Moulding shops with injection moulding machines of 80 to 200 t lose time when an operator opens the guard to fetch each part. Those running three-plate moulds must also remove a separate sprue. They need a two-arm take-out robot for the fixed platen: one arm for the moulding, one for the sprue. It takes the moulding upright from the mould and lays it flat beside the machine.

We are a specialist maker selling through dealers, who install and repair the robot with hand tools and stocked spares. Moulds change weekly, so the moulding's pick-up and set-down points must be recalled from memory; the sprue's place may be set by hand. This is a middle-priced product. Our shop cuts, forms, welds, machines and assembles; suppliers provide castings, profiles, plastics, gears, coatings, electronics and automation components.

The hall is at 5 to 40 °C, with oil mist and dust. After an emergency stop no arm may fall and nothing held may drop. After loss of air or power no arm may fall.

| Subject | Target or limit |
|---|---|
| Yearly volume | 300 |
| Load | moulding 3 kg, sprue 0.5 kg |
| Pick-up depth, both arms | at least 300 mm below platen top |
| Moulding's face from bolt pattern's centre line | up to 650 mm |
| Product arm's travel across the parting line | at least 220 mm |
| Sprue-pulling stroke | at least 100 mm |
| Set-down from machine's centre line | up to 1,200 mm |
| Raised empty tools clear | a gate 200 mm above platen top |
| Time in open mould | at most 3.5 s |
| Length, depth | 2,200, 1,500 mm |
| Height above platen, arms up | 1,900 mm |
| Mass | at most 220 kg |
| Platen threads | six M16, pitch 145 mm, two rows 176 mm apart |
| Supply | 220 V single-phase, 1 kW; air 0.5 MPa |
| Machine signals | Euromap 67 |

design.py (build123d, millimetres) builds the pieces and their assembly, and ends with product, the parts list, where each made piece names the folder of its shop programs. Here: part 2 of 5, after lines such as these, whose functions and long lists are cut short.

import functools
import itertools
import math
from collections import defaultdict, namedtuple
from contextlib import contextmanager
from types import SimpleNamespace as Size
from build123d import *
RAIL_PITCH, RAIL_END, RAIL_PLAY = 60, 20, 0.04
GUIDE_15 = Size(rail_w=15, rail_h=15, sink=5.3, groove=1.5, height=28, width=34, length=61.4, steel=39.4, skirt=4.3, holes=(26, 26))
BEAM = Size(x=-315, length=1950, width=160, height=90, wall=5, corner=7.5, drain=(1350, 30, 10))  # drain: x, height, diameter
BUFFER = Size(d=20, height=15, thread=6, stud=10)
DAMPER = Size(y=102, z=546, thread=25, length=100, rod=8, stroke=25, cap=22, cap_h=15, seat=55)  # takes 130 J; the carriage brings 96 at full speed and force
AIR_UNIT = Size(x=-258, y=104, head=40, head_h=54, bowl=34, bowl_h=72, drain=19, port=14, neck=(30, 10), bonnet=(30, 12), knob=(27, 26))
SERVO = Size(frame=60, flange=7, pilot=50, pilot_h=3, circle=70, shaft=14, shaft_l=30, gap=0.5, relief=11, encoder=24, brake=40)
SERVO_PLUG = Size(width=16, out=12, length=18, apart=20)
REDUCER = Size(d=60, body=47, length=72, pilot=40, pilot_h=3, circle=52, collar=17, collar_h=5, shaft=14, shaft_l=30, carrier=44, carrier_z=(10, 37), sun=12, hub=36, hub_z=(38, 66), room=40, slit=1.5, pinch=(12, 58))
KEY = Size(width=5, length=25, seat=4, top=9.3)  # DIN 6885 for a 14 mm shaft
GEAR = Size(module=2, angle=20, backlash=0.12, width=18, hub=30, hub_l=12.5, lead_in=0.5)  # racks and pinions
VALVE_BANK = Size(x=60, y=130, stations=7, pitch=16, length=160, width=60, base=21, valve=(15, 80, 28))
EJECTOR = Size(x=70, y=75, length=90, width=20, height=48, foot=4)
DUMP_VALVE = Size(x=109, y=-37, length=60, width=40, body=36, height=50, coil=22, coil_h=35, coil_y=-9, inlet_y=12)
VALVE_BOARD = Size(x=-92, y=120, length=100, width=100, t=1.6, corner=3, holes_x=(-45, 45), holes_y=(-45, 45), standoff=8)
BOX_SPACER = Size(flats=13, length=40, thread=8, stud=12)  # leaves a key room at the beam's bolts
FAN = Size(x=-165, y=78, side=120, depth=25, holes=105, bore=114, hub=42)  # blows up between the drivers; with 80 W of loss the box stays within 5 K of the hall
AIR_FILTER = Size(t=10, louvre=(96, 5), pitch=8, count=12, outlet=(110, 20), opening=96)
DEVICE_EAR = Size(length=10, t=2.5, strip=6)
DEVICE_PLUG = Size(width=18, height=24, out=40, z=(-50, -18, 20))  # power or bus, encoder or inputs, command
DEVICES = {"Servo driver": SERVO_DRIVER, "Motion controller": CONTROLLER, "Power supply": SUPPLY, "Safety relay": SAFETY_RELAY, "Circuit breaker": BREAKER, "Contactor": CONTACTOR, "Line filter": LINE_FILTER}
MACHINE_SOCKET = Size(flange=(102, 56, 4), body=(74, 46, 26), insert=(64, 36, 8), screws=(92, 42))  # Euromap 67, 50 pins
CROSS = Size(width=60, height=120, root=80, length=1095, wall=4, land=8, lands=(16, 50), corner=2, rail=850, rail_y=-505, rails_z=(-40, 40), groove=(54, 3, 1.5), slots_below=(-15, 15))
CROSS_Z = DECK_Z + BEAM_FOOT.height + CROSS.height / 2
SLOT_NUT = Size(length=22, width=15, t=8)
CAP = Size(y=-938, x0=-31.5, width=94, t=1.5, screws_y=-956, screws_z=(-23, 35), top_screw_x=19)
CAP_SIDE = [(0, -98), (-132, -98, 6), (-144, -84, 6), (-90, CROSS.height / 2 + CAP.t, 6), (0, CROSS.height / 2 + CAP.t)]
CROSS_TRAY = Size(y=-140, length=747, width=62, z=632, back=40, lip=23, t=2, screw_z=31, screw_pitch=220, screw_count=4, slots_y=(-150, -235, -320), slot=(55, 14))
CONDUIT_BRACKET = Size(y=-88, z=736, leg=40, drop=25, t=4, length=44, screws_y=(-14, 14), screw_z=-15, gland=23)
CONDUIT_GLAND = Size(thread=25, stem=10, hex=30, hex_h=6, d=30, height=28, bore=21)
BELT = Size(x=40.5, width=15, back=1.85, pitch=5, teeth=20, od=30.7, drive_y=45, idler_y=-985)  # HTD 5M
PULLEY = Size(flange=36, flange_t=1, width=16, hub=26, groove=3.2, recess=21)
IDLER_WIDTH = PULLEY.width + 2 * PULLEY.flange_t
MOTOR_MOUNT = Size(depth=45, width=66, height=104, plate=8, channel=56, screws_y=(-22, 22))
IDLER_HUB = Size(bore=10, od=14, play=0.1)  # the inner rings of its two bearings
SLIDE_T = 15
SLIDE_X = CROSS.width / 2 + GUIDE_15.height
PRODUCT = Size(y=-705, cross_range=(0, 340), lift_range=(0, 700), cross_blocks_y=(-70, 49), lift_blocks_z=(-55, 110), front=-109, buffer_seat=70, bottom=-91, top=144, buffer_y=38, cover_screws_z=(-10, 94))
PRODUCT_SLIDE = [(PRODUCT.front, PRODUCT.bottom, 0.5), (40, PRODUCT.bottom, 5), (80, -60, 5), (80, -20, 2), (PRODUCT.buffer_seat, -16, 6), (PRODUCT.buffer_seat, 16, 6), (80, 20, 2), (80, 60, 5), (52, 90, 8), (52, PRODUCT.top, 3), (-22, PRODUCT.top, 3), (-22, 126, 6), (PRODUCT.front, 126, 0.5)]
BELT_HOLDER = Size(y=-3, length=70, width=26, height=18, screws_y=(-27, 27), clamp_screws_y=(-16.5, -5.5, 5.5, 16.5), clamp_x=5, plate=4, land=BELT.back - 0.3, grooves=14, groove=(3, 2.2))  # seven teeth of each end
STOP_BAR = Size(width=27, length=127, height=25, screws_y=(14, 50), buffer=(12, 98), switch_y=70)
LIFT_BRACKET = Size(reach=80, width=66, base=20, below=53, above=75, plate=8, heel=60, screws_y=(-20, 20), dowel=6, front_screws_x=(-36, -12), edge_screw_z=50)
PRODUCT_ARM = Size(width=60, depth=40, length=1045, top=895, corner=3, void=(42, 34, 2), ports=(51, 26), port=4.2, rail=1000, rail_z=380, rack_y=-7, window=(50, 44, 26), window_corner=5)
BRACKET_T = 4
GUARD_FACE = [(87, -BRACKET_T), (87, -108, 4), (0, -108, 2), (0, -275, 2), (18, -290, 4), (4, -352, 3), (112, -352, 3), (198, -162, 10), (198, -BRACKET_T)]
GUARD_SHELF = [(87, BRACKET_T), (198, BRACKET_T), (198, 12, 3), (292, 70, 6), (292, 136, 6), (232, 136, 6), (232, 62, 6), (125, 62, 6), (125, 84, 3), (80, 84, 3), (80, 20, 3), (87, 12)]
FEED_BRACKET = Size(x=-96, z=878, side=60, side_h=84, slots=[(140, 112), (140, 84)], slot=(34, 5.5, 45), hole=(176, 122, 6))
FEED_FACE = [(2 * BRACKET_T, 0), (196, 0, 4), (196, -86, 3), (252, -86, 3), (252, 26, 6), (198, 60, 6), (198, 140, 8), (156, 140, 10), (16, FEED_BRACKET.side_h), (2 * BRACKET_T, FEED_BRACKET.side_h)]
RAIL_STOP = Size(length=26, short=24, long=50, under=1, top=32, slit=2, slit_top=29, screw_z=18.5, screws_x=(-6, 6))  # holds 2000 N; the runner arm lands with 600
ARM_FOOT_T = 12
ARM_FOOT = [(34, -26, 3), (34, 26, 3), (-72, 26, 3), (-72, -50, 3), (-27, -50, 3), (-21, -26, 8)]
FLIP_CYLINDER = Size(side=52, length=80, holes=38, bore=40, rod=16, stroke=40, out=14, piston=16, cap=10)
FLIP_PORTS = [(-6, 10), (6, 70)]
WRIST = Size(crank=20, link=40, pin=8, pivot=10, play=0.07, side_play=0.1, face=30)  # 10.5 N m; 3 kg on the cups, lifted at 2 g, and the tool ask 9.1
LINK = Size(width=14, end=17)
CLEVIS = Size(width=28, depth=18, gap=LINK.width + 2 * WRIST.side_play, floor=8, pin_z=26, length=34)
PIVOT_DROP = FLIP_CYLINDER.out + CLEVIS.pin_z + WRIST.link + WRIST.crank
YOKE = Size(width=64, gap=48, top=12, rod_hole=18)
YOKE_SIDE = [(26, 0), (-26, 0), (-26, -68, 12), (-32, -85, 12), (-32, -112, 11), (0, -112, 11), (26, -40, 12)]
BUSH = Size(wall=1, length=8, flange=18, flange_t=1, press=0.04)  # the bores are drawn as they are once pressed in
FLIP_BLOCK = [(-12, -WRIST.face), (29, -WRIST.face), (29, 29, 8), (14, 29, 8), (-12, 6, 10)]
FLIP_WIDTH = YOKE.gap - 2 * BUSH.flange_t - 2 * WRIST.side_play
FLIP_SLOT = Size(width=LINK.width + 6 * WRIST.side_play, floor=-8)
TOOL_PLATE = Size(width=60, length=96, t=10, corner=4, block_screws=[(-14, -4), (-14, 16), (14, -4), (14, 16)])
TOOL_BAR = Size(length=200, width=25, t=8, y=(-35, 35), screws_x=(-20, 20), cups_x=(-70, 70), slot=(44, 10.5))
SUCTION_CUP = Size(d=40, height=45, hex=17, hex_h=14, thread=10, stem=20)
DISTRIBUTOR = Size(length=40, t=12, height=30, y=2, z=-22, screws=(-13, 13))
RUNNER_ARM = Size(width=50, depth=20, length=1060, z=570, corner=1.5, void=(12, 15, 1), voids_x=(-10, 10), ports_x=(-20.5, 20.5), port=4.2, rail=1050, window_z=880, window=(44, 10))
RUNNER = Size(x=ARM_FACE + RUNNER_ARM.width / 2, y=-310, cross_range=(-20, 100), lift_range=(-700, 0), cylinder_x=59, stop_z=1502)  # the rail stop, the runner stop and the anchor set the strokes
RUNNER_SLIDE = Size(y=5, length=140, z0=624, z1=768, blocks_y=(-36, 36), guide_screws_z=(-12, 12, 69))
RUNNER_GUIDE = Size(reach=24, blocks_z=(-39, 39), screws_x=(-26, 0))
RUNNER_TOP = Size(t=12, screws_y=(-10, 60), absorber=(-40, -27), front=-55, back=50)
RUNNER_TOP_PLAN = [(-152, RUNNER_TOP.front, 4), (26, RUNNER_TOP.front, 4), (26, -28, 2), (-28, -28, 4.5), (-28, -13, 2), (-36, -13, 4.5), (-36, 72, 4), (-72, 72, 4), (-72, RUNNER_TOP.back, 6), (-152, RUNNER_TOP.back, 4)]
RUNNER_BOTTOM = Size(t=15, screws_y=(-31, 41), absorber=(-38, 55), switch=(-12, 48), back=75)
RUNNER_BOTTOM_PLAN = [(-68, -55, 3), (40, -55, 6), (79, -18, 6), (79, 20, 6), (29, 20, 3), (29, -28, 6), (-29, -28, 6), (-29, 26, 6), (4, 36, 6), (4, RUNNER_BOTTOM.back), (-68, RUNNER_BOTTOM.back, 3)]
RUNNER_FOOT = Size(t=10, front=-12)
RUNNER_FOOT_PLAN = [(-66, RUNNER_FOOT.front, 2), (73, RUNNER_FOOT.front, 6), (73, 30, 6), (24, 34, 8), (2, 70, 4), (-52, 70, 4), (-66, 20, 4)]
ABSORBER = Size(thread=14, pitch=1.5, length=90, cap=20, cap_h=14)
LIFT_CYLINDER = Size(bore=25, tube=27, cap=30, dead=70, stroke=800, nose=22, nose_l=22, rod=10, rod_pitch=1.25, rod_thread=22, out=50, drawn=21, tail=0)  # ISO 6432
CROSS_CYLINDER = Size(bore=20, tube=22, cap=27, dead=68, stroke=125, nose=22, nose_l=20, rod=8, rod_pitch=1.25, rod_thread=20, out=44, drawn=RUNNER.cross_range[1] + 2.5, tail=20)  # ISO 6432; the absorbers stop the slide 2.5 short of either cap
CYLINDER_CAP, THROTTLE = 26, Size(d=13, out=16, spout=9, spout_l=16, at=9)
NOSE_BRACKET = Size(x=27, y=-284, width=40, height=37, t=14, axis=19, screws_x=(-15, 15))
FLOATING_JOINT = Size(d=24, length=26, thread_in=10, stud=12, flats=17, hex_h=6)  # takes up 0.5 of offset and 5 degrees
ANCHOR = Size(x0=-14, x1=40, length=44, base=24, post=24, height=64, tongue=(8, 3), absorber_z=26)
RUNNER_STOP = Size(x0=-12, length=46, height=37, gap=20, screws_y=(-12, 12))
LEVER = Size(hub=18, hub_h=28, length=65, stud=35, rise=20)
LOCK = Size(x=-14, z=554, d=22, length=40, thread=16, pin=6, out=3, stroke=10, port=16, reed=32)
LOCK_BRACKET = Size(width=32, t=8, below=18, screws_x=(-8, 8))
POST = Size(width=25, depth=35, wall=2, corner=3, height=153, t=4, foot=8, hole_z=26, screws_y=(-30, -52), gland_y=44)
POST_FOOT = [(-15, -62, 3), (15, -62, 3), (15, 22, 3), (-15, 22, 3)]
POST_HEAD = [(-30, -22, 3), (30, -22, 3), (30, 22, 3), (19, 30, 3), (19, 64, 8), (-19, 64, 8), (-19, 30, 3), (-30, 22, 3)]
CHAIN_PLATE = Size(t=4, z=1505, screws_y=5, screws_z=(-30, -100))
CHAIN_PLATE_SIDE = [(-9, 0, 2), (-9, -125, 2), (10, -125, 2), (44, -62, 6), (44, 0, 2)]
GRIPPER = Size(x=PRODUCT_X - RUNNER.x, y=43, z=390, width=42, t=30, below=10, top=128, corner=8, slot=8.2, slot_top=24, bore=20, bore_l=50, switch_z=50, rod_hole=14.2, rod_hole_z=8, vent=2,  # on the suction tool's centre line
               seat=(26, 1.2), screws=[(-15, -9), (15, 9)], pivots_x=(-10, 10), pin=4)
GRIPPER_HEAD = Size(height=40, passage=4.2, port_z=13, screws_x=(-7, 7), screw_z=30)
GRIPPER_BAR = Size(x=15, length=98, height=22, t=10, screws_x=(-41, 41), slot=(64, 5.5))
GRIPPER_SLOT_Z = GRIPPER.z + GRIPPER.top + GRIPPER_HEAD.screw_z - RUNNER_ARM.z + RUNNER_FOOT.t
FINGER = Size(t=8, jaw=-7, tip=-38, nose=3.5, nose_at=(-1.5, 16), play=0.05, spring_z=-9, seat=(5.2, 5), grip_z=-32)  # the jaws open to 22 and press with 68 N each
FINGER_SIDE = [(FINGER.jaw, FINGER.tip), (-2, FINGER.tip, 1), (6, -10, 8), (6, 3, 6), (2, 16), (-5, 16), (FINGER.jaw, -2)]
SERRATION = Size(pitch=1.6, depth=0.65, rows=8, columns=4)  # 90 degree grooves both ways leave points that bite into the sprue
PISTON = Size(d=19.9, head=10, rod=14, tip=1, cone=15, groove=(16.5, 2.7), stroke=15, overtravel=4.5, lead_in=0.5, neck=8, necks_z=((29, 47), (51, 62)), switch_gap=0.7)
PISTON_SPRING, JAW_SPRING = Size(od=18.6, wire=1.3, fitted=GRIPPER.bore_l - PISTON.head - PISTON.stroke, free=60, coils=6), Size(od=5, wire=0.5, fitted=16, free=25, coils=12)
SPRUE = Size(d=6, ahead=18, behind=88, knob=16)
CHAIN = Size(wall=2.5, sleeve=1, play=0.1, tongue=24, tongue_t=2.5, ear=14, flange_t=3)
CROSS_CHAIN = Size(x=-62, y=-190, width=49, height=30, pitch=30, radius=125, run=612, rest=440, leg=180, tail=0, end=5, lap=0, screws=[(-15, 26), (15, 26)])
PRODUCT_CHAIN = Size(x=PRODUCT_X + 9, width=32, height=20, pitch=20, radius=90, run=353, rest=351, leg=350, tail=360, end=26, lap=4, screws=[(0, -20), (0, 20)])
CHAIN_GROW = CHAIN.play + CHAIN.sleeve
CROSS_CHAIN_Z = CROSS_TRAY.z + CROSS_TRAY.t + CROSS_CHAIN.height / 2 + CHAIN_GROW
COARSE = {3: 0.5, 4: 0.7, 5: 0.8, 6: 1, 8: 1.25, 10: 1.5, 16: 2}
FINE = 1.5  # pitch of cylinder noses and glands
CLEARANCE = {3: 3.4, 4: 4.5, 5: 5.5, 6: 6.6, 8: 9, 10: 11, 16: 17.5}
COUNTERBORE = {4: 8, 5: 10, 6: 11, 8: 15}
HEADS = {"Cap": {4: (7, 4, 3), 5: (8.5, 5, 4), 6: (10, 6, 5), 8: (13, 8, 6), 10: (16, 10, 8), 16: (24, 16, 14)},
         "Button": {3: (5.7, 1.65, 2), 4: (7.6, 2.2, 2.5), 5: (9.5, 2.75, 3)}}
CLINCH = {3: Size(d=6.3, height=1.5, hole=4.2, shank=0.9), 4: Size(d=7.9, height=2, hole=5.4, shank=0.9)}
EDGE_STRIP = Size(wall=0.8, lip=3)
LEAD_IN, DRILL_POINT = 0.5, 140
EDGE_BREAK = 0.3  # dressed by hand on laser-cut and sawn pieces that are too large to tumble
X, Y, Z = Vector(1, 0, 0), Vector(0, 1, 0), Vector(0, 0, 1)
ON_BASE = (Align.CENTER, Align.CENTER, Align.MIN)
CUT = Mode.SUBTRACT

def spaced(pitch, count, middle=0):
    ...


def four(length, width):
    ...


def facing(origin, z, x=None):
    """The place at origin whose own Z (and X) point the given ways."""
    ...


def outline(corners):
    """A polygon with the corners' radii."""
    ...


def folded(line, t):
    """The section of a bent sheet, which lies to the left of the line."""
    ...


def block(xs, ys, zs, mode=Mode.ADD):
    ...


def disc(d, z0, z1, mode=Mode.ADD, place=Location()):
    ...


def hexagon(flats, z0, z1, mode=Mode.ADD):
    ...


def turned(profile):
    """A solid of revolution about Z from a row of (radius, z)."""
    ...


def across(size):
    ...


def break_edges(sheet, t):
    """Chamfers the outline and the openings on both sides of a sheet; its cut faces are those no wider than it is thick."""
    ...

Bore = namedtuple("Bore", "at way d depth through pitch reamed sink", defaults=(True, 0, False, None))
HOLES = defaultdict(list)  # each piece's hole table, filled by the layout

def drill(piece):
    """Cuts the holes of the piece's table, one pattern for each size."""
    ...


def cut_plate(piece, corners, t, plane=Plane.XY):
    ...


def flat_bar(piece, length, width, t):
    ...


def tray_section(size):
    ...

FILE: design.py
def make_cap_far_cheek():
    return cut_plate("Cap far cheek", CAP_SIDE, CAP.t, Plane.YZ)


def make_cap_band():
    with BuildPart() as band:
        with BuildSketch(Plane.YZ):
            add(folded(CAP_SIDE[::-1], CAP.t))
        extrude(amount=CAP.width - 2 * CAP.t)
        drill("Cap band")
    return band.part


def make_crosswise_tray():
    """Along X, like the traverse tray."""
    with BuildPart() as tray:
        with BuildSketch(Plane.YZ):
            add(tray_section(CROSS_TRAY))
        extrude(amount=-CROSS_TRAY.length)
        with BuildSketch(), Locations(*[(x, CROSS_TRAY.width / 2) for x in CROSS_TRAY.slots_y]):
            SlotOverall(*CROSS_TRAY.slot)
        extrude(amount=CROSS_TRAY.t, mode=CUT)
        break_edges(tray, CROSS_TRAY.t)
        drill("Crosswise tray")
    return tray.part


def make_conduit_bracket():
    b = CONDUIT_BRACKET
    with BuildPart() as angle:
        with BuildSketch(Plane.XZ):
            Polygon((0, 0), (-b.leg, 0), (-b.leg, -b.t), (-b.t, -b.t), (-b.t, -b.drop), (0, -b.drop), align=None)
        extrude(amount=b.length / 2, both=True)
        drill("Conduit bracket")
    return angle.part


# ---------------------------------------------------------------- product slide and arm
def make_product_slide():
    return cut_plate("Product slide", PRODUCT_SLIDE, SLIDE_T, Plane.YZ)


def make_belt_holder():
    """The belt's two ends butt in its middle, their teeth in its grooves."""
    (width, depth), end = BELT_HOLDER.groove, -2 * BELT_HOLDER.clamp_x
    with BuildPart() as holder:
        block((-BELT_HOLDER.width, 0), across(BELT_HOLDER.length), (-BELT_HOLDER.height, 0))
        block((-2 * BELT_HOLDER.clamp_x + LEAD_IN, 0), across(BELT_HOLDER.length), (0, BELT_HOLDER.land))
        with BuildSketch(Plane.XY.offset(-depth)), Locations(*[(end - BELT_HOLDER.width / 2, y) for y in spaced(BELT.pitch, BELT_HOLDER.grooves)]):
            SlotCenterToCenter(BELT_HOLDER.width, width)
        extrude(amount=depth + BELT_HOLDER.land, mode=CUT)
        drill("Belt holder")
    return holder.part


def make_belt_clamp():
    with BuildPart() as clamp:
        block((-BELT_HOLDER.width, -LEAD_IN), across(BELT_HOLDER.length), (0, BELT_HOLDER.plate))
        drill("Belt clamp")
    return clamp.part


def make_stop_bar():
    with BuildPart() as bar:
        block((0, STOP_BAR.width), (0, STOP_BAR.length), (0, STOP_BAR.height))
        drill("Stop bar")
    return bar.part


def make_lift_bracket():
    """About the reducer's face, its axis along X."""
    b = LIFT_BRACKET
    heel, seat = b.plate - b.reach, b.base - b.below
    with BuildPart() as bracket:
        with BuildSketch(Plane.XZ):
            Polygon((heel, seat - b.heel), (heel + b.base, seat - b.heel), (heel + b.base, -b.below), (b.plate, -b.below), (b.plate, b.above), (0, b.above), (0, seat), (heel, seat), align=None)
        extrude(amount=b.width / 2, both=True)
        drill("Lift bracket")
    return bracket.part


def make_pinion_guard():
    """The slanted white plate; its top folds back into the shelf that carries the arm's chain."""
    t, (start, _), (end, _) = BRACKET_T, GUARD_FACE[0], GUARD_FACE[-1]
    with BuildPart() as guard:
        with BuildSketch(Plane.XZ):
            add(outline(GUARD_FACE))
        extrude(amount=t)
        with BuildSketch(Plane.YZ.offset(start)):
            add(folded([(2 * t, t), (-t, t, 2 * t), (-t, -2 * t)], t))
        extrude(amount=end - start)
        with BuildSketch():
            add(outline(GUARD_SHELF))
            with Locations((PRODUCT_CHAIN.x + 2 * PRODUCT_CHAIN.radius - SLIDE_X, -PRODUCT.front)):
                RectangleRounded(PRODUCT_CHAIN.height, PRODUCT_CHAIN.width, t, mode=CUT)
        extrude(amount=t)
        break_edges(guard, t)
        drill("Pinion guard")
    return guard.part


def make_feed_bracket():
    """Takes the crosswise chain's moving end."""
    t, b = BRACKET_T, FEED_BRACKET
    with BuildPart() as bracket:
        with BuildSketch():
            add(folded([(0, b.side), (0, -t, 2 * t), (3 * t, -t)], t))
        extrude(amount=b.side_h)
        with BuildSketch(Plane.XZ):
            add(outline(FEED_FACE))
            with Locations(*b.slots):
                SlotOverall(*b.slot, mode=CUT)
            with Locations(b.hole[:2]):
                Circle(b.hole[2] / 2, mode=CUT)
            with Locations((CROSS_CHAIN.x - b.x, CROSS_CHAIN_Z + 2 * CROSS_CHAIN.radius - b.z)):
                RectangleRounded(CROSS_CHAIN.width - 2 * CHAIN.wall, CROSS_CHAIN.height - 2 * CHAIN.wall, t, mode=CUT)
        extrude(amount=t)
        drill("Feed bracket")
    return bracket.part


def product_arm_section():
    with BuildSketch(mode=Mode.PRIVATE) as section:
        RectangleRounded(PRODUCT_ARM.width, PRODUCT_ARM.depth, PRODUCT_ARM.corner)
        RectangleRounded(*PRODUCT_ARM.void, mode=CUT)
        with Locations(*four(*PRODUCT_ARM.ports)):
            Circle(PRODUCT_ARM.port / 2, mode=CUT)
    return section.sketch


def make_product_arm():
    z, length, width = PRODUCT_ARM.window
    with BuildPart() as arm:
        extrude(product_arm_section(), PRODUCT_ARM.length)
        with BuildSketch(Plane.XZ), Locations((0, z)):  # the tubes come out at the back
            RectangleRounded(width, length, PRODUCT_ARM.window_corner)
        extrude(amount=-PRODUCT_ARM.depth, mode=CUT)
        drill("Product arm")
    return arm.part


def make_rail_stop():
    """A slit clamp on a size 15 rail, which runs along X on z = 0."""
    s = RAIL_STOP
    with BuildPart() as stop:
        block(across(s.length), (-s.short, s.long), (s.under, s.top))
        block(across(s.length), across(GUIDE_15.rail_w), (0, GUIDE_15.rail_h), CUT)
        block(across(s.length), across(s.slit), (0, s.slit_top), CUT)
        drill("Rail stop")
    return stop.part


# ---------------------------------------------------------------- wrist and tool
def make_arm_foot():
    return cut_plate("Arm foot", ARM_FOOT, ARM_FOOT_T)


def make_wrist_yoke():
    with BuildPart() as yoke:
        with BuildSketch(Plane.YZ):
            add(outline(YOKE_SIDE))
        extrude(amount=YOKE.width / 2, both=True)
        block(across(YOKE.gap), across(2 * YOKE.width), (-YOKE.top, -2 * PIVOT_DROP), CUT)
        drill("Wrist yoke")
    return yoke.part


def make_wrist_clevis():
    with BuildPart() as clevis:
        block(across(CLEVIS.width), across(CLEVIS.depth), (-CLEVIS.length, 0))
        block(across(CLEVIS.gap), across(CLEVIS.depth), (-CLEVIS.length, -CLEVIS.floor), CUT)
        drill("Wrist clevis")
    return clevis.part


def make_wrist_link():
    with BuildPart() as link:
        with BuildSketch(Plane.YZ):
            SlotCenterToCenter(WRIST.link, LINK.end, rotation=90)
        extrude(amount=LINK.width / 2, both=True)
        drill("Wrist link")
    return link.part


def make_flip_block():
    with BuildPart() as flip:
        with BuildSketch(Plane.YZ):
            add(outline(FLIP_BLOCK))
        extrude(amount=FLIP_WIDTH / 2, both=True)
        block(across(FLIP_SLOT.width), across(2 * WRIST.face), (FLIP_SLOT.floor, WRIST.face), CUT)
        drill("Flip block")
    return flip.part


def make_tool_plate():
    with BuildPart() as plate:
        with BuildSketch():
            RectangleRounded(TOOL_PLATE.width, TOOL_PLATE.length, TOOL_PLATE.corner)
        extrude(amount=TOOL_PLATE.t)
        drill("Tool plate")
    return plate.part


def make_tool_bar():
    with BuildPart() as bar:
        with BuildSketch():
            Rectangle(TOOL_BAR.length, TOOL_BAR.width)
            with Locations(*[(x, 0) for x in TOOL_BAR.cups_x]):
                SlotOverall(*TOOL_BAR.slot, mode=CUT)
        extrude(amount=TOOL_BAR.t)
        drill("Tool bar")
    return bar.part


# ---------------------------------------------------------------- runner slide and arm
def make_runner_slide():
    with BuildPart() as slide:
        block((0, SLIDE_T), across(RUNNER_SLIDE.length), (RUNNER_SLIDE.z0 - CROSS_Z, RUNNER_SLIDE.z1 - CROSS_Z))
        drill("Runner slide")
    return slide.part


def make_runner_guide_plate():
    with BuildPart() as plate:
        block((SLIDE_X + SLIDE_T - RUNNER.x, RUNNER_GUIDE.reach), (-SLIDE_T, 0), across(RUNNER_SLIDE.z1 - RUNNER_SLIDE.z0))
        drill("Runner guide plate")
    return plate.part


def make_runner_top_plate():
    return cut_plate("Runner top plate", RUNNER_TOP_PLAN, RUNNER_TOP.t)


def make_runner_bottom_plate():
    return cut_plate("Runner bottom plate", RUNNER_BOTTOM_PLAN, RUNNER_BOTTOM.t)


def make_runner_foot():
    return cut_plate("Runner foot", RUNNER_FOOT_PLAN, RUNNER_FOOT.t)


def make_nose_bracket():
    (x0, x1), top = across(NOSE_BRACKET.width), NOSE_BRACKET.height
    return cut_plate("Nose bracket", [(x0, 0), (x1, 0), (x1, top, 10), (x0, top, 10)], -NOSE_BRACKET.t, Plane.XZ)


def make_rod_anchor():
    a = ANCHOR
    with BuildPart() as anchor:
        with BuildSketch(Plane.XZ):
            Polygon((a.x0, 0), (a.x1, 0), (a.x1, a.height), (a.x1 - a.post, a.height), (a.x1 - a.post, a.base), (a.x0, a.base), align=None)
        extrude(amount=-a.length)
        block(across(a.tongue[0]), (0, a.length), (-a.tongue[1], 0))  # runs in the beam's slot
        drill("Rod anchor")
    return anchor.part


def make_runner_stop():
    s = RUNNER_STOP
    with BuildPart() as stop:
        block((s.x0, ANCHOR.x1), across(s.length), (0, s.height))
        drill("Runner stop")
    return stop.part


def make_lock_bracket():
    (x0, x1), top = across(LOCK_BRACKET.width), RUNNER_SLIDE.z0 - LOCK.z
    return cut_plate("Lock bracket", [(x0, -LOCK_BRACKET.below, 8), (x1, -LOCK_BRACKET.below, 8), (x1, top, 2), (x0, top, 2)], -LOCK_BRACKET.t, Plane.XZ)


def make_post_foot():
    return cut_plate("Post foot", POST_FOOT, POST.foot)


def make_post_tube():
    with BuildPart() as tube:
        with BuildSketch():
            RectangleRounded(POST.width, POST.depth, POST.corner)
            RectangleRounded(POST.width - 2 * POST.wall, POST.depth - 2 * POST.wall, POST.corner - POST.wall, mode=CUT)
        extrude(amount=POST.height)
        drill("Post tube")
    return tube.part


def make_post_head():
    with BuildPart() as head:
        with BuildSketch():
            add(outline(POST_HEAD))
            RectangleRounded(POST.width - 2 * POST.wall, POST.depth - 2 * POST.wall, POST.corner - POST.wall, mode=CUT)
        extrude(amount=POST.t)
        drill("Post head")
    return head.part


def runner_arm_section():
    with BuildSketch(mode=Mode.PRIVATE) as section:
        RectangleRounded(RUNNER_ARM.width, RUNNER_ARM.depth, RUNNER_ARM.corner)
        with Locations(*[(x, 0) for x in RUNNER_ARM.voids_x]):
            RectangleRounded(*RUNNER_ARM.void, mode=CUT)
        with Locations(*[(x, 0) for x in RUNNER_ARM.ports_x]):
            Circle(RUNNER_ARM.port / 2, mode=CUT)
    return section.sketch


def make_runner_arm():
    with BuildPart() as arm:
        extrude(runner_arm_section(), RUNNER_ARM.length)
        chamfer(arm.edges().group_by(Axis.Z)[-1], EDGE_BREAK)
        with BuildSketch(Plane.XZ), Locations((RUNNER_ARM.voids_x[0], RUNNER_ARM.window_z)):  # tube and lead go in at the back, and out through the foot
            SlotOverall(*RUNNER_ARM.window, rotation=90)
        extrude(amount=-RUNNER_ARM.depth, mode=CUT)
        drill("Runner arm")
    return arm.part


def make_chain_plate():
    return cut_plate("Chain plate", CHAIN_PLATE_SIDE, CHAIN_PLATE.t, Plane.YZ)


# ---------------------------------------------------------------- runner gripper
def make_gripper_bar():
    with BuildPart() as bar:
        with BuildSketch(Plane.XZ):
            Rectangle(GRIPPER_BAR.length, GRIPPER_BAR.height, align=(Align.CENTER, Align.MAX))
            with Locations((0, GRIPPER_SLOT_Z)):
                SlotOverall(*GRIPPER_BAR.slot, mode=CUT)
        extrude(amount=GRIPPER_BAR.t)
        drill("Gripper bar")
    return bar.part


def make_gripper_head():
    return flat_bar("Gripper head", GRIPPER.width, GRIPPER.t, GRIPPER_HEAD.height)


def make_gripper_body():
    g = GRIPPER
    x0, x1 = across(g.width)
    with BuildPart() as body:
        with BuildSketch(Plane.XZ):
            add(outline([(x0, -g.below, g.corner), (x1, -g.below, g.corner), (x1, g.top), (x0, g.top)]))
        extrude(amount=g.t / 2, both=True)
        block((x0, x1), across(g.slot), (-g.below, g.slot_top), CUT)
        drill("Gripper body")
    return body.part


def piston_profile():
    p, cone = PISTON, math.radians(PISTON.cone)
    nose_x, nose_z = GRIPPER.pivots_x[1] + FINGER.nose_at[0], FINGER.nose_at[1]
    apex = nose_z - (nose_x * math.cos(cone) - FINGER.nose) / math.sin(cone)
    tip, shoulder = (apex + d / 2 / math.tan(cone) for d in (p.tip, p.rod))
    top = GRIPPER.top - p.stroke
    low, high = (top - p.head / 2 + v for v in across(p.groove[1]))
    necks = [(d / 2, z) for start, end in p.necks_z for d, z in ((p.rod, start), (p.neck, start), (p.neck, end), (p.rod, end))]
    return [(0, tip), (p.tip / 2, tip), (p.rod / 2, shoulder), *necks, (p.rod / 2, top - p.head), (p.d / 2 - p.lead_in, top - p.head), (p.d / 2, top - p.head + p.lead_in),
            (p.d / 2, low), (p.groove[0] / 2, low), (p.groove[0] / 2, high), (p.d / 2, high), (p.d / 2, top - p.lead_in), (p.d / 2 - p.lead_in, top), (0, top)]


def make_gripper_piston():
    with BuildPart() as piston:
        turned(piston_profile())
    return piston.part


def serration_lines():
    """The floors of the jaw's grooves: rows across it, then columns that run from its tip into the last row."""
    s, x = SERRATION, FINGER.jaw + SERRATION.depth
    rows = [[(x, y, FINGER.tip + s.pitch * k) for y in across(FINGER.t + 2 * s.pitch)] for k in range(1, s.rows + 1)]
    return rows + [[(x, y, FINGER.tip - s.pitch), (x, y, FINGER.tip + s.pitch * s.rows)] for y in spaced(s.pitch, s.columns)]


def make_gripper_finger():
    with BuildPart() as finger:
        with BuildSketch(Plane.XZ):
            add(outline(FINGER_SIDE))
            with Locations(FINGER.nose_at):
                Circle(FINGER.nose)
        extrude(amount=FINGER.t / 2, both=True)
        for start, end in serration_lines():
            with BuildSketch(Plane(start, X, Vector(end) - Vector(start))):
                Polygon((0, 0), (-1, 1), (-1, -1), align=None)
            extrude(amount=math.dist(start, end), mode=CUT)
        drill("Gripper finger")
    return finger.part


def ring(outside, inside, height):
    with BuildPart() as tube:
        disc(outside, 0, height)
        disc(inside, 0, height, CUT)
    return tube.part


def make_piston_spring():
    return ring(PISTON_SPRING.od, PISTON_SPRING.od - 2 * PISTON_SPRING.wire, PISTON_SPRING.fitted)


def make_jaw_spring():
    return ring(JAW_SPRING.od, JAW_SPRING.od - 2 * JAW_SPRING.wire, JAW_SPRING.fitted)


# ---------------------------------------------------------------- bought: fasteners and seals
@functools.cache
def make_screw(head, d, length):
    wide, high, key = HEADS[head][d]
    tip = [(0, -length), (d / 2 - LEAD_IN, -length), (d / 2, LEAD_IN - length)]
    with BuildPart() as screw:
        turned(tip + {"Cap": [(d / 2, 0), (wide / 2, 0), (wide / 2, 0.9 * high), (0.45 * wide, high)],
                      "Button": [(d / 2, 0), (wide / 2, 0), (wide / 2, 0.2 * high), (0.4 * wide, 0.65 * high), (0.25 * wide, high)]}[head] + [(0, high)])
        hexagon(key, 0.45 * high, high, CUT)
    return screw.part


def make_nut(d, flats, height):
    with BuildPart() as nut:
        hexagon(flats, 0, height)
        disc(d, 0, height, CUT)
    return nut.part


def make_clinch_nut(d):
    size = CLINCH[d]
    with BuildPart() as nut:
        disc(size.d, 0, size.height)
        disc(size.hole, -size.shank, 0)
        disc(d, -size.shank, size.height, CUT)
    return nut.part


def make_dowel(d, length):
    with BuildPart() as pin:
        disc(d, 0, length)
        chamfer(pin.edges().filter_by(GeomType.CIRCLE), d / 10)
    return pin.part


def make_o_ring(bore, cord):
    with BuildPart() as seal:
        Torus((bore + cord) / 2, cord / 2)
    return seal.part


def make_slot_nut():
    return flat_bar("Slot nut", SLOT_NUT.width, SLOT_NUT.length, SLOT_NUT.t)


def make_board_spacer():
    with BuildPart() as spacer:
        hexagon(5.5, 0, VALVE_BOARD.standoff)
        disc(3, -5, 0)
        drill("Board spacer")
    return spacer.part


def make_box_spacer():
    with BuildPart() as spacer:
        hexagon(BOX_SPACER.flats, 0, BOX_SPACER.length)
        disc(BOX_SPACER.thread, -BOX_SPACER.stud, 0)
        drill("Box spacer")
    return spacer.part


def make_bush(pin, length, flanged=False):
    with BuildPart() as bush:
        disc(pin + 2 * BUSH.wall + BUSH.press, 0, length)
        chamfer(bush.edges().sort_by(Axis.Z)[-1], 0.3)
        if flanged:
            disc(BUSH.flange, -BUSH.flange_t, 0)
        disc(pin + WRIST.play, -BUSH.flange_t, length, CUT)
    return bush.part


def make_buffer():
    with BuildPart() as buffer:
        disc(BUFFER.d, 0, BUFFER.height)
        fillet(buffer.edges().sort_by(Axis.Z)[-1], 3)
        disc(BUFFER.thread, -BUFFER.stud, 0)
    return buffer.part


def make_grommet(size):
    with BuildPart() as grommet:
        disc(size.rim, -size.lip, 0)
        disc(size.hole, 0, size.sheet)
        disc(size.rim, size.sheet, size.sheet + size.lip)
        disc(size.bore, -size.lip, size.sheet + size.lip, CUT)
    return grommet.part


def make_edge_strip(length, width, corner, sheet, lip=EDGE_STRIP.lip):
    """A rubber channel round a window in a wall that lies on z = 0."""
    wall = EDGE_STRIP.wall
    with BuildPart() as strip:
        for grow, z, height, mode in ((lip, -wall, wall, Mode.ADD), (0, 0, sheet, Mode.ADD), (lip, sheet, wall, Mode.ADD), (-wall, -wall, sheet + 2 * wall, CUT)):
            with BuildSketch(Plane.XY.offset(z)):
                if corner:
                    RectangleRounded(length + 2 * grow, width + 2 * grow, corner + grow)
                else:
                    SlotOverall(length + 2 * grow, width + 2 * grow)
            extrude(amount=height, mode=mode)
    return strip.part


def make_clamp_lever():
    with BuildPart() as lever:
        disc(LEVER.hub, 0, LEVER.hub_h)
        disc(8, -LEVER.stud, 0)
        with BuildSketch(Plane(Pos(0, 0, LEVER.hub_h - 8) * Rot(0, -LEVER.rise, 0))), Locations((LEVER.length / 2, 0)):
            SlotOverall(LEVER.length, 12)
        extrude(amount=4, both=True)
    return lever.part


# ---------------------------------------------------------------- bought: guides
def rail_corners(size, play=0.0):
    side, top, waist = size.rail_w / 2 + play, size.rail_h + play, size.rail_h / 2
    half = [(side, 0), (side, waist - 2 * size.groove), (side - size.groove, waist - size.groove), (side - size.groove, waist + size.groove), (side, waist + 2 * size.groove), (side, top)]
    return half + [(-a, b) for a, b in half[::-1]]


def make_rail(piece, size, length):
    with BuildPart() as rail:
        with BuildSketch(Plane.YZ):
            Polygon(*rail_corners(size), align=None)
        extrude(amount=length / 2, both=True)
        chamfer([edge for end in rail.faces().filter_by(Axis.X) for edge in end.edges()], LEAD_IN)
        drill(piece)
    return rail.part


def make_guide_block(piece, size):
    with BuildPart() as carriage:
        block(across(size.steel), across(size.width), (size.skirt, size.height))
        block(across(size.length), across(size.width - 1), (size.skirt, size.height - 4))  # ball returns and wipers
        with BuildSketch(Plane.YZ):
            Polygon(*rail_corners(size, RAIL_PLAY), align=None)
        extrude(amount=size.length / 2, both=True, mode=CUT)
        drill(piece)
    return carriage.part


# ---------------------------------------------------------------- bought: servos, reducers and belt; shafts point to -Z
def servo_section():
    with BuildSketch(mode=Mode.PRIVATE) as section:
        Rectangle(SERVO.frame, SERVO.frame)
        with Locations(*four(SERVO.frame, SERVO.frame)):
            RectangleRounded(2 * SERVO.relief, 2 * SERVO.relief, 5, mode=CUT)
    return section.sketch


def make_stator(piece, size):
    with BuildPart() as stator:
        with BuildSketch():
            RectangleRounded(SERVO.frame, SERVO.frame, 4)
        extrude(amount=SERVO.flange)
        extrude(servo_section(), size.body)
        disc(SERVO.pilot, -SERVO.pilot_h, 0)
        disc(SERVO.shaft + 0.1, -SERVO.pilot_h, size.body, CUT)
        disc(size.rotor + 2 * SERVO.gap, (size.body - size.core) / 2 - 0.1, (size.body + size.core) / 2 + 0.1, CUT)
        drill(piece)
    return stator.part


def make_rotor(size, tail=0):
    with BuildPart() as rotor:
        disc(SERVO.shaft, -SERVO.shaft_l, size.body + tail + SERVO.encoder / 2)
        disc(size.rotor, (size.body - size.core) / 2, (size.body + size.core) / 2)
    return rotor.part


def make_brake():
    with BuildPart() as brake:
        extrude(servo_section(), SERVO.brake)
        disc(SERVO.shaft + 0.1, 0, SERVO.brake, CUT)
    return brake.part


def make_encoder():
    """The black rear cap, with the power and the encoder plug on its +X side."""
    with BuildPart() as cap:
        extrude(servo_section(), SERVO.encoder)
        chamfer(cap.edges().group_by(Axis.Z)[-1], 2)
        disc(SERVO.shaft + 0.1, 0, SERVO.encoder / 2 + 1, CUT)
        with Locations(*[(SERVO.frame / 2 + SERVO_PLUG.out / 2 - 1, y, 3) for y in across(SERVO_PLUG.apart)]):
            Box(SERVO_PLUG.out + 2, SERVO_PLUG.width, SERVO_PLUG.length, align=ON_BASE)
    return cap.part


def make_reducer(piece):
    r = REDUCER
    with BuildPart() as housing:
        disc(r.d, 0, r.body)
        disc(r.pilot, -r.pilot_h, 0)
        with BuildSketch(Plane.XY.offset(r.body)):
            RectangleRounded(SERVO.frame, SERVO.frame, 4)
        extrude(amount=r.length - r.body)
        disc(r.collar + 0.1, -r.pilot_h, r.length, CUT)
        disc(r.carrier + 0.1, r.carrier_z[0] - 0.1, r.carrier_z[1] + 0.1, CUT)
        disc(r.room, r.carrier_z[1], r.length, CUT)
        disc(COUNTERBORE[4], 0, r.d, CUT, facing((r.pinch[0], 0, r.pinch[1]), -Y))  # the way to the hub's clamp screw
        disc(SERVO.pilot, r.length - SERVO.pilot_h - 1, r.length, CUT)
        drill(piece)
    return housing.part


def make_reducer_input(piece):
    """The sun wheel with its slit clamping hub."""
    r = REDUCER
    with BuildPart() as hub:
        disc(r.hub, *r.hub_z)
        disc(r.sun, r.carrier_z[0] + r.sun, r.hub_z[0])
        disc(SERVO.shaft, r.length - SERVO.shaft_l - 1, r.length, CUT)
        block((0, r.hub), across(r.slit), (r.body, r.length), CUT)
        drill(piece)
    return hub.part


def make_key():
    with BuildPart() as key:
        with BuildSketch(Plane.YZ):
            SlotOverall(KEY.length, KEY.width, rotation=90)
        extrude(amount=KEY.width)
    return key.part


def make_reducer_output(piece):
    r = REDUCER
    with BuildPart() as shaft:
        disc(r.carrier, *r.carrier_z)
        disc(r.sun + 0.1, r.carrier_z[0] + r.sun - 0.1, r.carrier_z[1], CUT)
        disc(r.collar, -r.collar_h, r.carrier_z[0])
        disc(r.shaft, -r.collar_h - r.shaft_l, -r.collar_h)
        with BuildSketch(Plane.YZ.offset(KEY.seat)), Locations((0, -r.collar_h - r.shaft_l / 2)):
            SlotOverall(KEY.length, KEY.width, rotation=90)
        extrude(amount=KEY.width, mode=CUT)
        drill(piece)
    return shaft.part


def toothed_rim(low):
    with BuildSketch(Plane.XY.offset(low), mode=Mode.PRIVATE) as rim:
        Circle(BELT.od / 2)
        with PolarLocations(BELT.od / 2 - 0.6, BELT.teeth):
            Circle(PULLEY.groove / 2, mode=CUT)
    extrude(rim.sketch, PULLEY.width, dir=Z)
    disc(PULLEY.flange, low - PULLEY.flange_t, low)
    disc(PULLEY.flange, low + PULLEY.width, low + PULLEY.width + PULLEY.flange_t)


def make_idler():
    with BuildPart() as wheel:
        toothed_rim(PULLEY.flange_t)
        disc(IDLER_HUB.od + IDLER_HUB.play, 0, IDLER_WIDTH, CUT)
    return wheel.part


def make_pulley():
    """From the shaft's collar toward -Z, like a pinion."""
    middle = BELT.x - (CROSS.width / 2 + MOTOR_MOUNT.depth - REDUCER.collar_h)
    low, high = (middle + v for v in across(PULLEY.width))
    with BuildPart() as pulley:
        toothed_rim(low)
        disc(PULLEY.hub, high, 0)
        disc(REDUCER.shaft, low - PULLEY.flange_t, 0, CUT)
        disc(PULLEY.recess, low - PULLEY.flange_t, -GEAR.hub_l - GEAR.width, CUT)
        block((0, KEY.top), across(KEY.width), (low, 0), CUT)
    return pulley.part


def make_belt():
    with BuildPart() as belt:
        with BuildSketch(Plane.YZ):
            SlotCenterToCenter(BELT.drive_y - BELT.idler_y, BELT.od + 2 * BELT.back)
            SlotCenterToCenter(BELT.drive_y - BELT.idler_y, BELT.od, mode=CUT)
        extrude(amount=BELT.width / 2, both=True)
    return belt.part


# ---------------------------------------------------------------- bought: air
def throttle_ports(size):
    """Where the two tubes plug into a round cylinder: the tail's spout and the nose's face each other."""
    inset = CYLINDER_CAP / 2 + THROTTLE.spout_l
    return [(size.cap / 2 + THROTTLE.at, 0, z) for z in (size.dead + size.stroke - inset, inset)]


def make_round_cylinder(size):
    """From the nose's shoulder up; the rod leaves toward -Z."""
    length = size.dead + size.stroke
    with BuildPart() as barrel:
        disc(size.tube, 0, length)
        disc(size.nose, -size.nose_l, 0)
        for z, spout in ((length - CYLINDER_CAP / 2, -Z), (CYLINDER_CAP / 2, Z)):
            disc(size.cap, z - CYLINDER_CAP / 2, z + CYLINDER_CAP / 2)
            disc(THROTTLE.d, 0, size.cap / 2 + THROTTLE.out, place=facing((0, 0, z), X))
            disc(THROTTLE.d / 2, 0, size.cap / 2 + THROTTLE.out + 6, place=facing((0, 0, z), X))
            disc(THROTTLE.spout, 0, THROTTLE.spout_l, place=facing((size.cap / 2 + THROTTLE.at, 0, z), spout))
        if size.tail:
            disc(size.nose, length, length + size.tail)
        disc(size.bore, CYLINDER_CAP, length - CYLINDER_CAP, CUT)
        disc(size.rod + 0.1, -size.nose_l, CYLINDER_CAP, CUT)
    return barrel.part


def make_round_cylinder_rod(size):
    with BuildPart() as rod:
        disc(size.rod, -size.out, CYLINDER_CAP + size.stroke)
        disc(size.bore - 0.1, CYLINDER_CAP + size.stroke, size.dead + size.stroke - CYLINDER_CAP)
    return rod.part


def make_flip_cylinder():
    c = FLIP_CYLINDER
    with BuildPart() as barrel:
        with BuildSketch():
            RectangleRounded(c.side, c.side, 4)
            with Locations(*[(x, 0) for x in across(c.side)]):  # grooves of the reed switches
                Rectangle(8, 4, mode=CUT)
        extrude(amount=c.length)
        for x, z in FLIP_PORTS:
            disc(THROTTLE.spout, 0, c.side / 2 + THROTTLE.at, place=facing((x, 0, z), Y))
        disc(c.bore, c.length - c.cap - c.piston - c.stroke, c.length - c.cap, CUT)
        disc(c.rod + 0.1, 0, c.length - c.cap, CUT)
        drill("Flip cylinder")
    return barrel.part


def make_flip_cylinder_rod():
    c = FLIP_CYLINDER
    with BuildPart() as rod:
        disc(c.rod, -c.out, c.length - c.cap)
        disc(c.bore - 0.1, c.length - c.cap - c.piston, c.length - c.cap)
        drill("Flip cylinder rod")
    return rod.part


def make_lock_cylinder():
    with BuildPart() as barrel:
        hexagon(LOCK.d, 0, 8)
        disc(LOCK.d - 2, 0, LOCK.length)
        disc(THROTTLE.spout, 0, LOCK.d / 2 + THROTTLE.at, place=facing((0, 0, LOCK.port), -Y))
        disc(LOCK.thread, -LOCK_BRACKET.t, 0)
        disc(LOCK.pin + 0.1, -LOCK_BRACKET.t, LOCK.stroke, CUT)
        disc(2 * LOCK.pin, LOCK.stroke, 3 * LOCK.stroke, CUT)
    return barrel.part


def make_lock_pin():
    with BuildPart() as pin:
        disc(LOCK.pin, -LOCK_BRACKET.t - LOCK.out, 2 * LOCK.stroke)
        disc(2 * LOCK.pin - 0.1, 2 * LOCK.stroke, 3 * LOCK.stroke)
    return pin.part


def make_shock_absorber():
    with BuildPart() as body:
        disc(ABSORBER.thread, -ABSORBER.cap_h - ABSORBER.length, -ABSORBER.cap_h)
    return body.part


def make_absorber_cap():
    with BuildPart() as cap:
        disc(ABSORBER.cap, -ABSORBER.cap_h, 0)
        fillet(cap.edges().sort_by(Axis.Z)[-1], 3)
    return cap.part


def make_traverse_absorber():
    """From the face of its cap toward -Z."""
    d = DAMPER
    with BuildPart() as body:
        disc(d.thread, -d.cap_h - d.stroke - d.length, -d.cap_h - d.stroke)
        disc(d.rod, -d.cap_h - d.stroke, -d.cap_h)
        disc(d.cap, -d.cap_h, 0)
        fillet(body.edges().sort_by(Axis.Z)[-1], 3)
    return body.part


def make_floating_joint():
    j = FLOATING_JOINT
    with BuildPart() as coupler:
        hexagon(j.flats, 0, j.length)
        disc(j.d, j.hex_h, j.length - j.hex_h)
        disc(CROSS_CYLINDER.rod, -j.stud, 0)
        drill("Floating joint")
    return coupler.part


def make_air_regulator():
    a = AIR_UNIT
    with BuildPart() as head:
        with BuildSketch():
            RectangleRounded(a.head, a.head, 6)
        extrude(amount=-a.head_h)
        disc(16, *across(a.head + 2 * a.port), place=facing((0, 0, -a.head_h / 2), X))  # G1/4 inlet and outlet
        disc(a.head - 4, 0, a.head, place=facing((0, 0, -a.head_h / 2), Y))  # gauge
        disc(a.bonnet[0], 0, a.bonnet[1])
        disc(a.knob[0], a.bonnet[1], a.bonnet[1] + a.knob[1])
        drill("Air regulator")
    return head.part


def make_air_filter_bowl():
    a = AIR_UNIT
    with BuildPart() as bowl:
        turned([(0, 0), (a.bowl / 2, 0), (a.bowl / 2, -a.bowl_h, 5), (8, -a.bowl_h - 4), (4, -a.bowl_h - a.drain), (0, -a.bowl_h - a.drain)])
        with Locations((0, 0, -a.bowl_h / 2)), PolarLocations(a.bowl / 2, 4, 45):  # sight slots of the guard
            Box(4, 7, a.bowl_h - 22, mode=CUT)
        disc(a.neck[0], 0, a.neck[1])
    return bowl.part


def make_valve_bank():
    v = VALVE_BANK
    with BuildPart() as bank:
        Box(v.length, v.width, v.base, align=ON_BASE)
        with Locations(*[(x, 0, v.base) for x in spaced(v.pitch, v.stations)]):
            Box(*v.valve, align=ON_BASE)
            with Locations(*[(0, y, v.valve[2]) for y in across(v.pitch)]):
                Cylinder(5, THROTTLE.at, align=ON_BASE)
        drill("Valve bank")
    return bank.part


def make_dump_valve():
    v = DUMP_VALVE
    with BuildPart() as valve:
        Box(v.length, v.width, VALVE_BANK.base, align=ON_BASE)
        Box(v.body, v.width, v.height, align=ON_BASE)
        with Locations((0, v.coil_y, v.height)):
            Box(v.coil, v.coil, v.coil_h, align=ON_BASE)
        drill("Dump valve")
    return valve.part


def make_ejector():
    e = EJECTOR
    with BuildPart() as ejector:
        Box(e.length, e.width, e.foot, align=ON_BASE)
        Box(e.length - 2 * DEVICE_EAR.length, e.width, e.height, align=ON_BASE)
        drill("Vacuum ejector")
    return ejector.part


def make_panel_fitting(size):
    """A round head on a threaded stem that goes through a wall: gauge, socket, button or gland."""
    with BuildPart() as fitting:
        disc(size.d, 0, size.height)
        fillet(fitting.edges().sort_by(Axis.Z)[-1], 2)
        disc(size.thread, -size.stem, 0)
        for x, d in size.bores:
            disc(d, -size.stem, size.height, CUT, Pos(x, 0, 0))
    return fitting.part


def make_conduit_gland():
    g = CONDUIT_GLAND
    with BuildPart() as gland:
        hexagon(g.hex, 0, g.hex_h)
        disc(g.d - 1, 0, g.height)
        disc(g.thread, -g.stem, 0)
        disc(g.bore, -g.stem, g.height, CUT)
    return gland.part

def make_elbow():
    with BuildPart() as elbow:
        disc(5, -4, 0)
        hexagon(8, 0, 4)
        disc(THROTTLE.spout, 4, THROTTLE.spout_l + 6)
        disc(THROTTLE.spout - 1, 0, THROTTLE.spout_l, place=facing((0, 0, THROTTLE.spout_l), X))
        disc(2.5, -4, THROTTLE.spout_l + 2, CUT)
        disc(2.5, 0, THROTTLE.spout_l, CUT, facing((0, 0, THROTTLE.spout_l), X))
    return elbow.part


def make_distributor():
    with BuildPart() as manifold:
        block((0, DISTRIBUTOR.t), across(DISTRIBUTOR.length), across(DISTRIBUTOR.height))
        fillet(manifold.edges().filter_by(Axis.X), 4)
        drill("Vacuum distributor")
    return manifold.part


def make_suction_cup():
    """A bellows cup, hanging from its holder."""
    r, top, lip = SUCTION_CUP.d / 2, -SUCTION_CUP.hex_h, -SUCTION_CUP.height
    with BuildPart() as cup:
        turned([(2, top), (9, top), (9, top - 6), (r - 1, top - 13), (12, top - 20), (r, lip + 1), (r, lip), (r - 2, lip), (9, top - 20), (r - 5, top - 13), (2, top - 7)])
    return cup.part


def make_cup_holder():
    with BuildPart() as holder:
        hexagon(SUCTION_CUP.hex, -SUCTION_CUP.hex_h, 0)
        disc(SUCTION_CUP.thread, 0, SUCTION_CUP.stem)
        disc(4, -SUCTION_CUP.hex_h, SUCTION_CUP.stem, CUT)
    return holder.part


def make_cable_tie():
    """Round the lift cylinder and its tube."""
    barrel, tube = LIFT_CYLINDER.tube / 2, 3.2
    with BuildPart() as tie:
        with BuildSketch():
            for grow, mode in ((1, Mode.ADD), (0, CUT)):
                Circle(barrel + grow, mode=mode)
                with Locations((barrel + tube - 0.2, 0)):
                    Circle(tube + grow, mode=mode)
        extrude(amount=4)
    return tie.part


def make_sprue():
    with BuildPart() as sprue:
        turned([(0, SPRUE.behind), (SPRUE.d / 2, SPRUE.behind), (SPRUE.d / 2, -SPRUE.ahead), (SPRUE.knob / 2, -SPRUE.ahead - 4), (SPRUE.d / 2, -SPRUE.ahead - SPRUE.knob), (0, -SPRUE.ahead - SPRUE.knob)])
    return sprue.part


# ---------------------------------------------------------------- bought: switchgear
@functools.cache
def make_device(piece):
    """A panel-mounted case with an ear above and below and a terminal strip or plugs in front; its back lies on y = 0."""
    size = DEVICES[piece]
    with BuildPart() as case:
        block(across(size.width), (0, size.depth), across(size.height))
        block(across(size.width), (0, DEVICE_EAR.t), across(size.height + 2 * DEVICE_EAR.length))
        block(across(size.width / 3), (size.depth, size.depth + DEVICE_EAR.strip), across(0.7 * size.height))
        for z in DEVICE_PLUG.z * size.plugs:
            block(across(DEVICE_PLUG.width), (size.depth, size.depth + DEVICE_PLUG.out), (z - DEVICE_PLUG.height / 2, z + DEVICE_PLUG.height / 2))
        drill(piece)
    return case.part


def make_fan():
    with BuildPart() as fan:
        with BuildSketch():
            RectangleRounded(FAN.side, FAN.side, 4)
            Circle(FAN.bore / 2, mode=CUT)
            Circle(FAN.hub / 2)
        extrude(amount=FAN.depth)
        with Locations((0, 0, FAN.depth - 3)), PolarLocations(0, 2, angular_range=180):
            Box(FAN.side, 4, 3, align=ON_BASE)
        drill("Fan")
    return fan.part


def make_air_filter():
    with BuildPart() as cover:
        with BuildSketch():
            RectangleRounded(FAN.side, FAN.side, 4)
            with GridLocations(0, AIR_FILTER.pitch, 1, AIR_FILTER.count):
                SlotOverall(*AIR_FILTER.louvre, mode=CUT)
        extrude(amount=AIR_FILTER.t)
        drill("Fan filter")
    return cover.part


def make_machine_socket():
    s = MACHINE_SOCKET
    with BuildPart() as socket:
        for length, width, height in (s.flange, s.body):
            with BuildSketch():
                RectangleRounded(length, width, 4)
            extrude(amount=-height)
        Box(*s.insert, align=ON_BASE)
        block(across(s.insert[0]), across(s.insert[1]), (-s.body[2], -s.body[2] / 2), CUT)
        drill("Machine socket")
    return socket.part


# ---------------------------------------------------------------- bought: cable chains
# A chain lies along X with its width along Y; it bends up, and its moving run comes back two radii higher.
def link_marks(size, places, grow=0.0):
    """At each joint between two links: the window between the crossbars, the seams of the side plates, and the pivots' dimples."""
    width, height = size.width + 2 * grow, size.height + 2 * grow
    with Locations(*places):
        Box(0.45 * size.pitch, size.width - 2 * CHAIN.wall - 2, height + 4, mode=CUT)
        with Locations(*[(0, 0, z) for z in across(height)]):
            Box(size.pitch / 8, width, height / 2, mode=CUT)
        with Locations(*[(0, y, 0) for y in across(width)]):
            Cylinder(size.height / 6, 1, rotation=(90, 0, 0), mode=CUT)


def chain_flange(size, screws, x0, x1):
    edge = 6
    ys, zs = [y for y, _ in screws], [z for _, z in screws]
    half_w, half_h = size.width / 2 + CHAIN_GROW, size.height / 2 + CHAIN_GROW
    block((x0, x1), (min(min(ys) - edge, -half_w), max(max(ys) + edge, half_w)), (min(min(zs) - edge, -half_h), max(max(zs) + edge, half_h)))


def chain_tongue(size, side, ears=False):
    """A fixing tongue behind the bracket, or an ear on each side of it."""
    face = side * (size.height / 2 + CHAIN_GROW)
    block((CHAIN.tongue if ears else -CHAIN.tongue, 0), across(size.width + 2 * CHAIN.ear * ears), (face, face - side * CHAIN.tongue_t))


def make_chain_run(piece, size, screws=None):
    """The run that always rests, from the fixed end's bracket: a flange, or a tongue on the outer face."""
    with BuildPart() as run:
        block((0, size.rest), across(size.width + 2 * CHAIN_GROW), across(size.height + 2 * CHAIN_GROW))
        chain_flange(size, screws, 0, CHAIN.flange_t) if screws else chain_tongue(size, -1)
        block((0, size.rest), across(size.width + 2 * CHAIN.play), across(size.height + 2 * CHAIN.play), CUT)
        link_marks(size, [(x, 0, 0) for x in range(size.run, size.pitch, -size.pitch) if x < size.rest - size.pitch / 3], CHAIN_GROW)
        drill(piece)
    return run.part


def make_chain_bend(size):
    """About the bend's centre."""
    r, count = size.radius, round(math.pi * size.radius / size.pitch)
    with BuildPart() as bend:
        for wall, mode in ((0, Mode.ADD), (CHAIN.wall, CUT)):
            with BuildSketch(Plane.XZ):
                Circle(r + size.height / 2 - wall)
                Circle(r - size.height / 2 + wall, mode=CUT)
                Rectangle(4 * r, 4 * r, align=(Align.MAX, Align.CENTER), mode=CUT)
                for z, length in ((-r, size.leg), (r, size.tail)):
                    if length:
                        with Locations((0, z)):
                            Rectangle(length, size.height - 2 * wall, align=(Align.MAX, Align.CENTER))
            extrude(amount=size.width / 2 - wall, both=True, mode=mode)
        straight = [Pos(-x, 0, z) for z, length in ((-r, size.leg), (r, size.tail)) for x in range(0, length - size.pitch // 2, size.pitch)]
        link_marks(size, straight + [Rot(0, 180 * k / count, 0) * Pos(0, 0, r) for k in range(1, count)])
    return bend.part


def make_chain_end(piece, size, screws=None, side=1, ears=False):
    """The moving end's bracket, from its seat toward the bend."""
    with BuildPart() as end:
        block((0, size.end), across(size.width + 2 * CHAIN_GROW), across(size.height + 2 * CHAIN_GROW))
        chain_flange(size, screws, 0, CHAIN.flange_t) if screws else chain_tongue(size, side, ears)
        block((0, size.end), across(size.width + 2 * CHAIN.play), across(size.height + 2 * CHAIN.play), CUT)
        drill(piece)
    return end.part


# ---------------------------------------------------------------- layout, in the order of assembly
# put() places a copy on its link; screw() places a set of screws and enters their holes in the table of every piece that they pass.
PLACES, BODIES, JOINS, SCREWS, BENCHES = defaultdict(list), defaultdict(list), [], {}, [[]]
SHEETS = {}  # the steps of each sheet that takes clinch nuts
CLEAR = 2500  # a travel that takes anything clear of the robot


def copy(piece, body, place):
    PLACES[piece].append(place)
    BODIES[body].append(name := f"{piece}-{len(PLACES[piece])}")
    return name


def place_of(name):
    piece, number = name.rsplit("-", 1)
    return PLACES[piece][int(number) - 1]


def point(place, *xyz):
    return (place * Pos(*xyz)).position


def heading(place, way):
    return point(place, way) - place.position


def plain(vector):
    return tuple(round(v, 4) + 0.0 for v in vector)


def step(copies, way=Z, travel=CLEAR, **how):
    if "path" in how:
        how["path"] = [plain(move) for move in how["path"]]
    BENCHES[-1].append({"put": copies, **(how or {"from": plain(way), "travel": travel} if BENCHES[-1] else {})})
    return copies


def put(piece, body, place, way=Z, travel=CLEAR, **how):
    """One copy, or a list of copies for a list of places."""
    copies = step([copy(piece, body, p) for p in (place if isinstance(place, list) else [place])], way, travel, **how)
    return copies if isinstance(place, list) else copies[0]


@contextmanager
def aside(group, way=Z, travel=CLEAR, **how):
    """What is put inside is built on a bench of its own, and then comes in as one."""
    BENCHES.append([])
    yield
    steps = BENCHES.pop()
    step(["@" + group], way, travel, **how)
    BENCHES[-1].insert(-1, {"group": group, "steps": steps})


def join(how, one, *others):
    JOINS.extend([one, other, how] for other in others)


def hole(piece, at, way, d, depth, **kind):
    bore = Bore(plain(Vector(at)), plain(way), d, depth, **kind)
    if bore not in HOLES[piece]:
        HOLES[piece].append(bore)


def hole_at(name, at, way, d, depth, **kind):
    """A hole in that copy, given in the robot's frame."""
    back = place_of(name).inverse()
    hole(name.rsplit("-", 1)[0], point(back, at), heading(back, way), d, depth, **kind)


def put_sheet(piece, body, place, way=Z):
    """A sheet that gets its clinch nuts on the press before it is fitted."""
    with aside(piece.lower(), way):
        name = put(piece, body, place)
        SHEETS[name] = BENCHES[-1]
    return name


def thread_at(name, body, at, way, d, depth, through):
    """A tapped hole; in a sheet, a clinch nut on the far face."""
    if name not in SHEETS:
        return hole_at(name, at, way, d, depth, through=through, pitch=COARSE[d])
    hole_at(name, at, way, CLINCH[d].hole, depth)
    pressed = copy(f"Clinch nut M{d}", body, facing(at + way * depth, way))
    SHEETS[name].append({"put": [pressed], "from": plain(way), "travel": 2 * d})
    join("press", name, pressed)


def screw(head, d, length, spots, way, through, into, wall=0, sink=0, travel=0, draw=0, **how):
    """Screws that enter the first of through = [(copy, thickness)] at its spots, along its way, and hold in a thread of into (one, or one a spot): through its wall, or blind."""
    first, piece, pitch = through[0][0], f"{head} screw M{d}x{length}" + " with nylon patch" * (head == "Button"), COARSE[d]
    SCREWS[piece] = (head, d, length)
    body = next(b for b, copies in BODIES.items() if first in copies)
    way, screws = heading(place_of(first), way), []
    for spot, holder in zip(spots, into if isinstance(into, list) else [into] * len(spots)):
        entry, passed = point(place_of(first), spot), 0
        for name, t in through:
            seat = {"sink": (COUNTERBORE[d], sink)} if sink and not passed else {}
            if t and not name.startswith((GAP, "Washer")):
                hole_at(name, entry + way * passed, way, CLEARANCE[d], t, **seat)
            passed += t
        thread_at(holder, body, entry + way * passed, way, d, wall or math.ceil(length + sink - passed + max(1.5 * pitch, draw)), bool(wall))
        if "pad" in holder:  # tapped after welding, on through the tube's wall
            hole_at("Traverse beam-1", entry + way * (passed + wall), way, d, BEAM.wall, pitch=pitch)
        screws.append(copy(piece, body, facing(entry + way * sink, -way)))
    return step(screws, -way, travel or length + sink + 2, **how)


def nut(d, pitch, body, at, way, travel=CLEAR, **how):
    return put(f"Thin nut M{d}x{pitch}", body, facing(at, way), way, travel, **how)


def lock_nut(d, body, at, way, travel=CLEAR):
    return put(f"Lock nut M{d}x{FINE}", body, facing(at, way), way, travel)
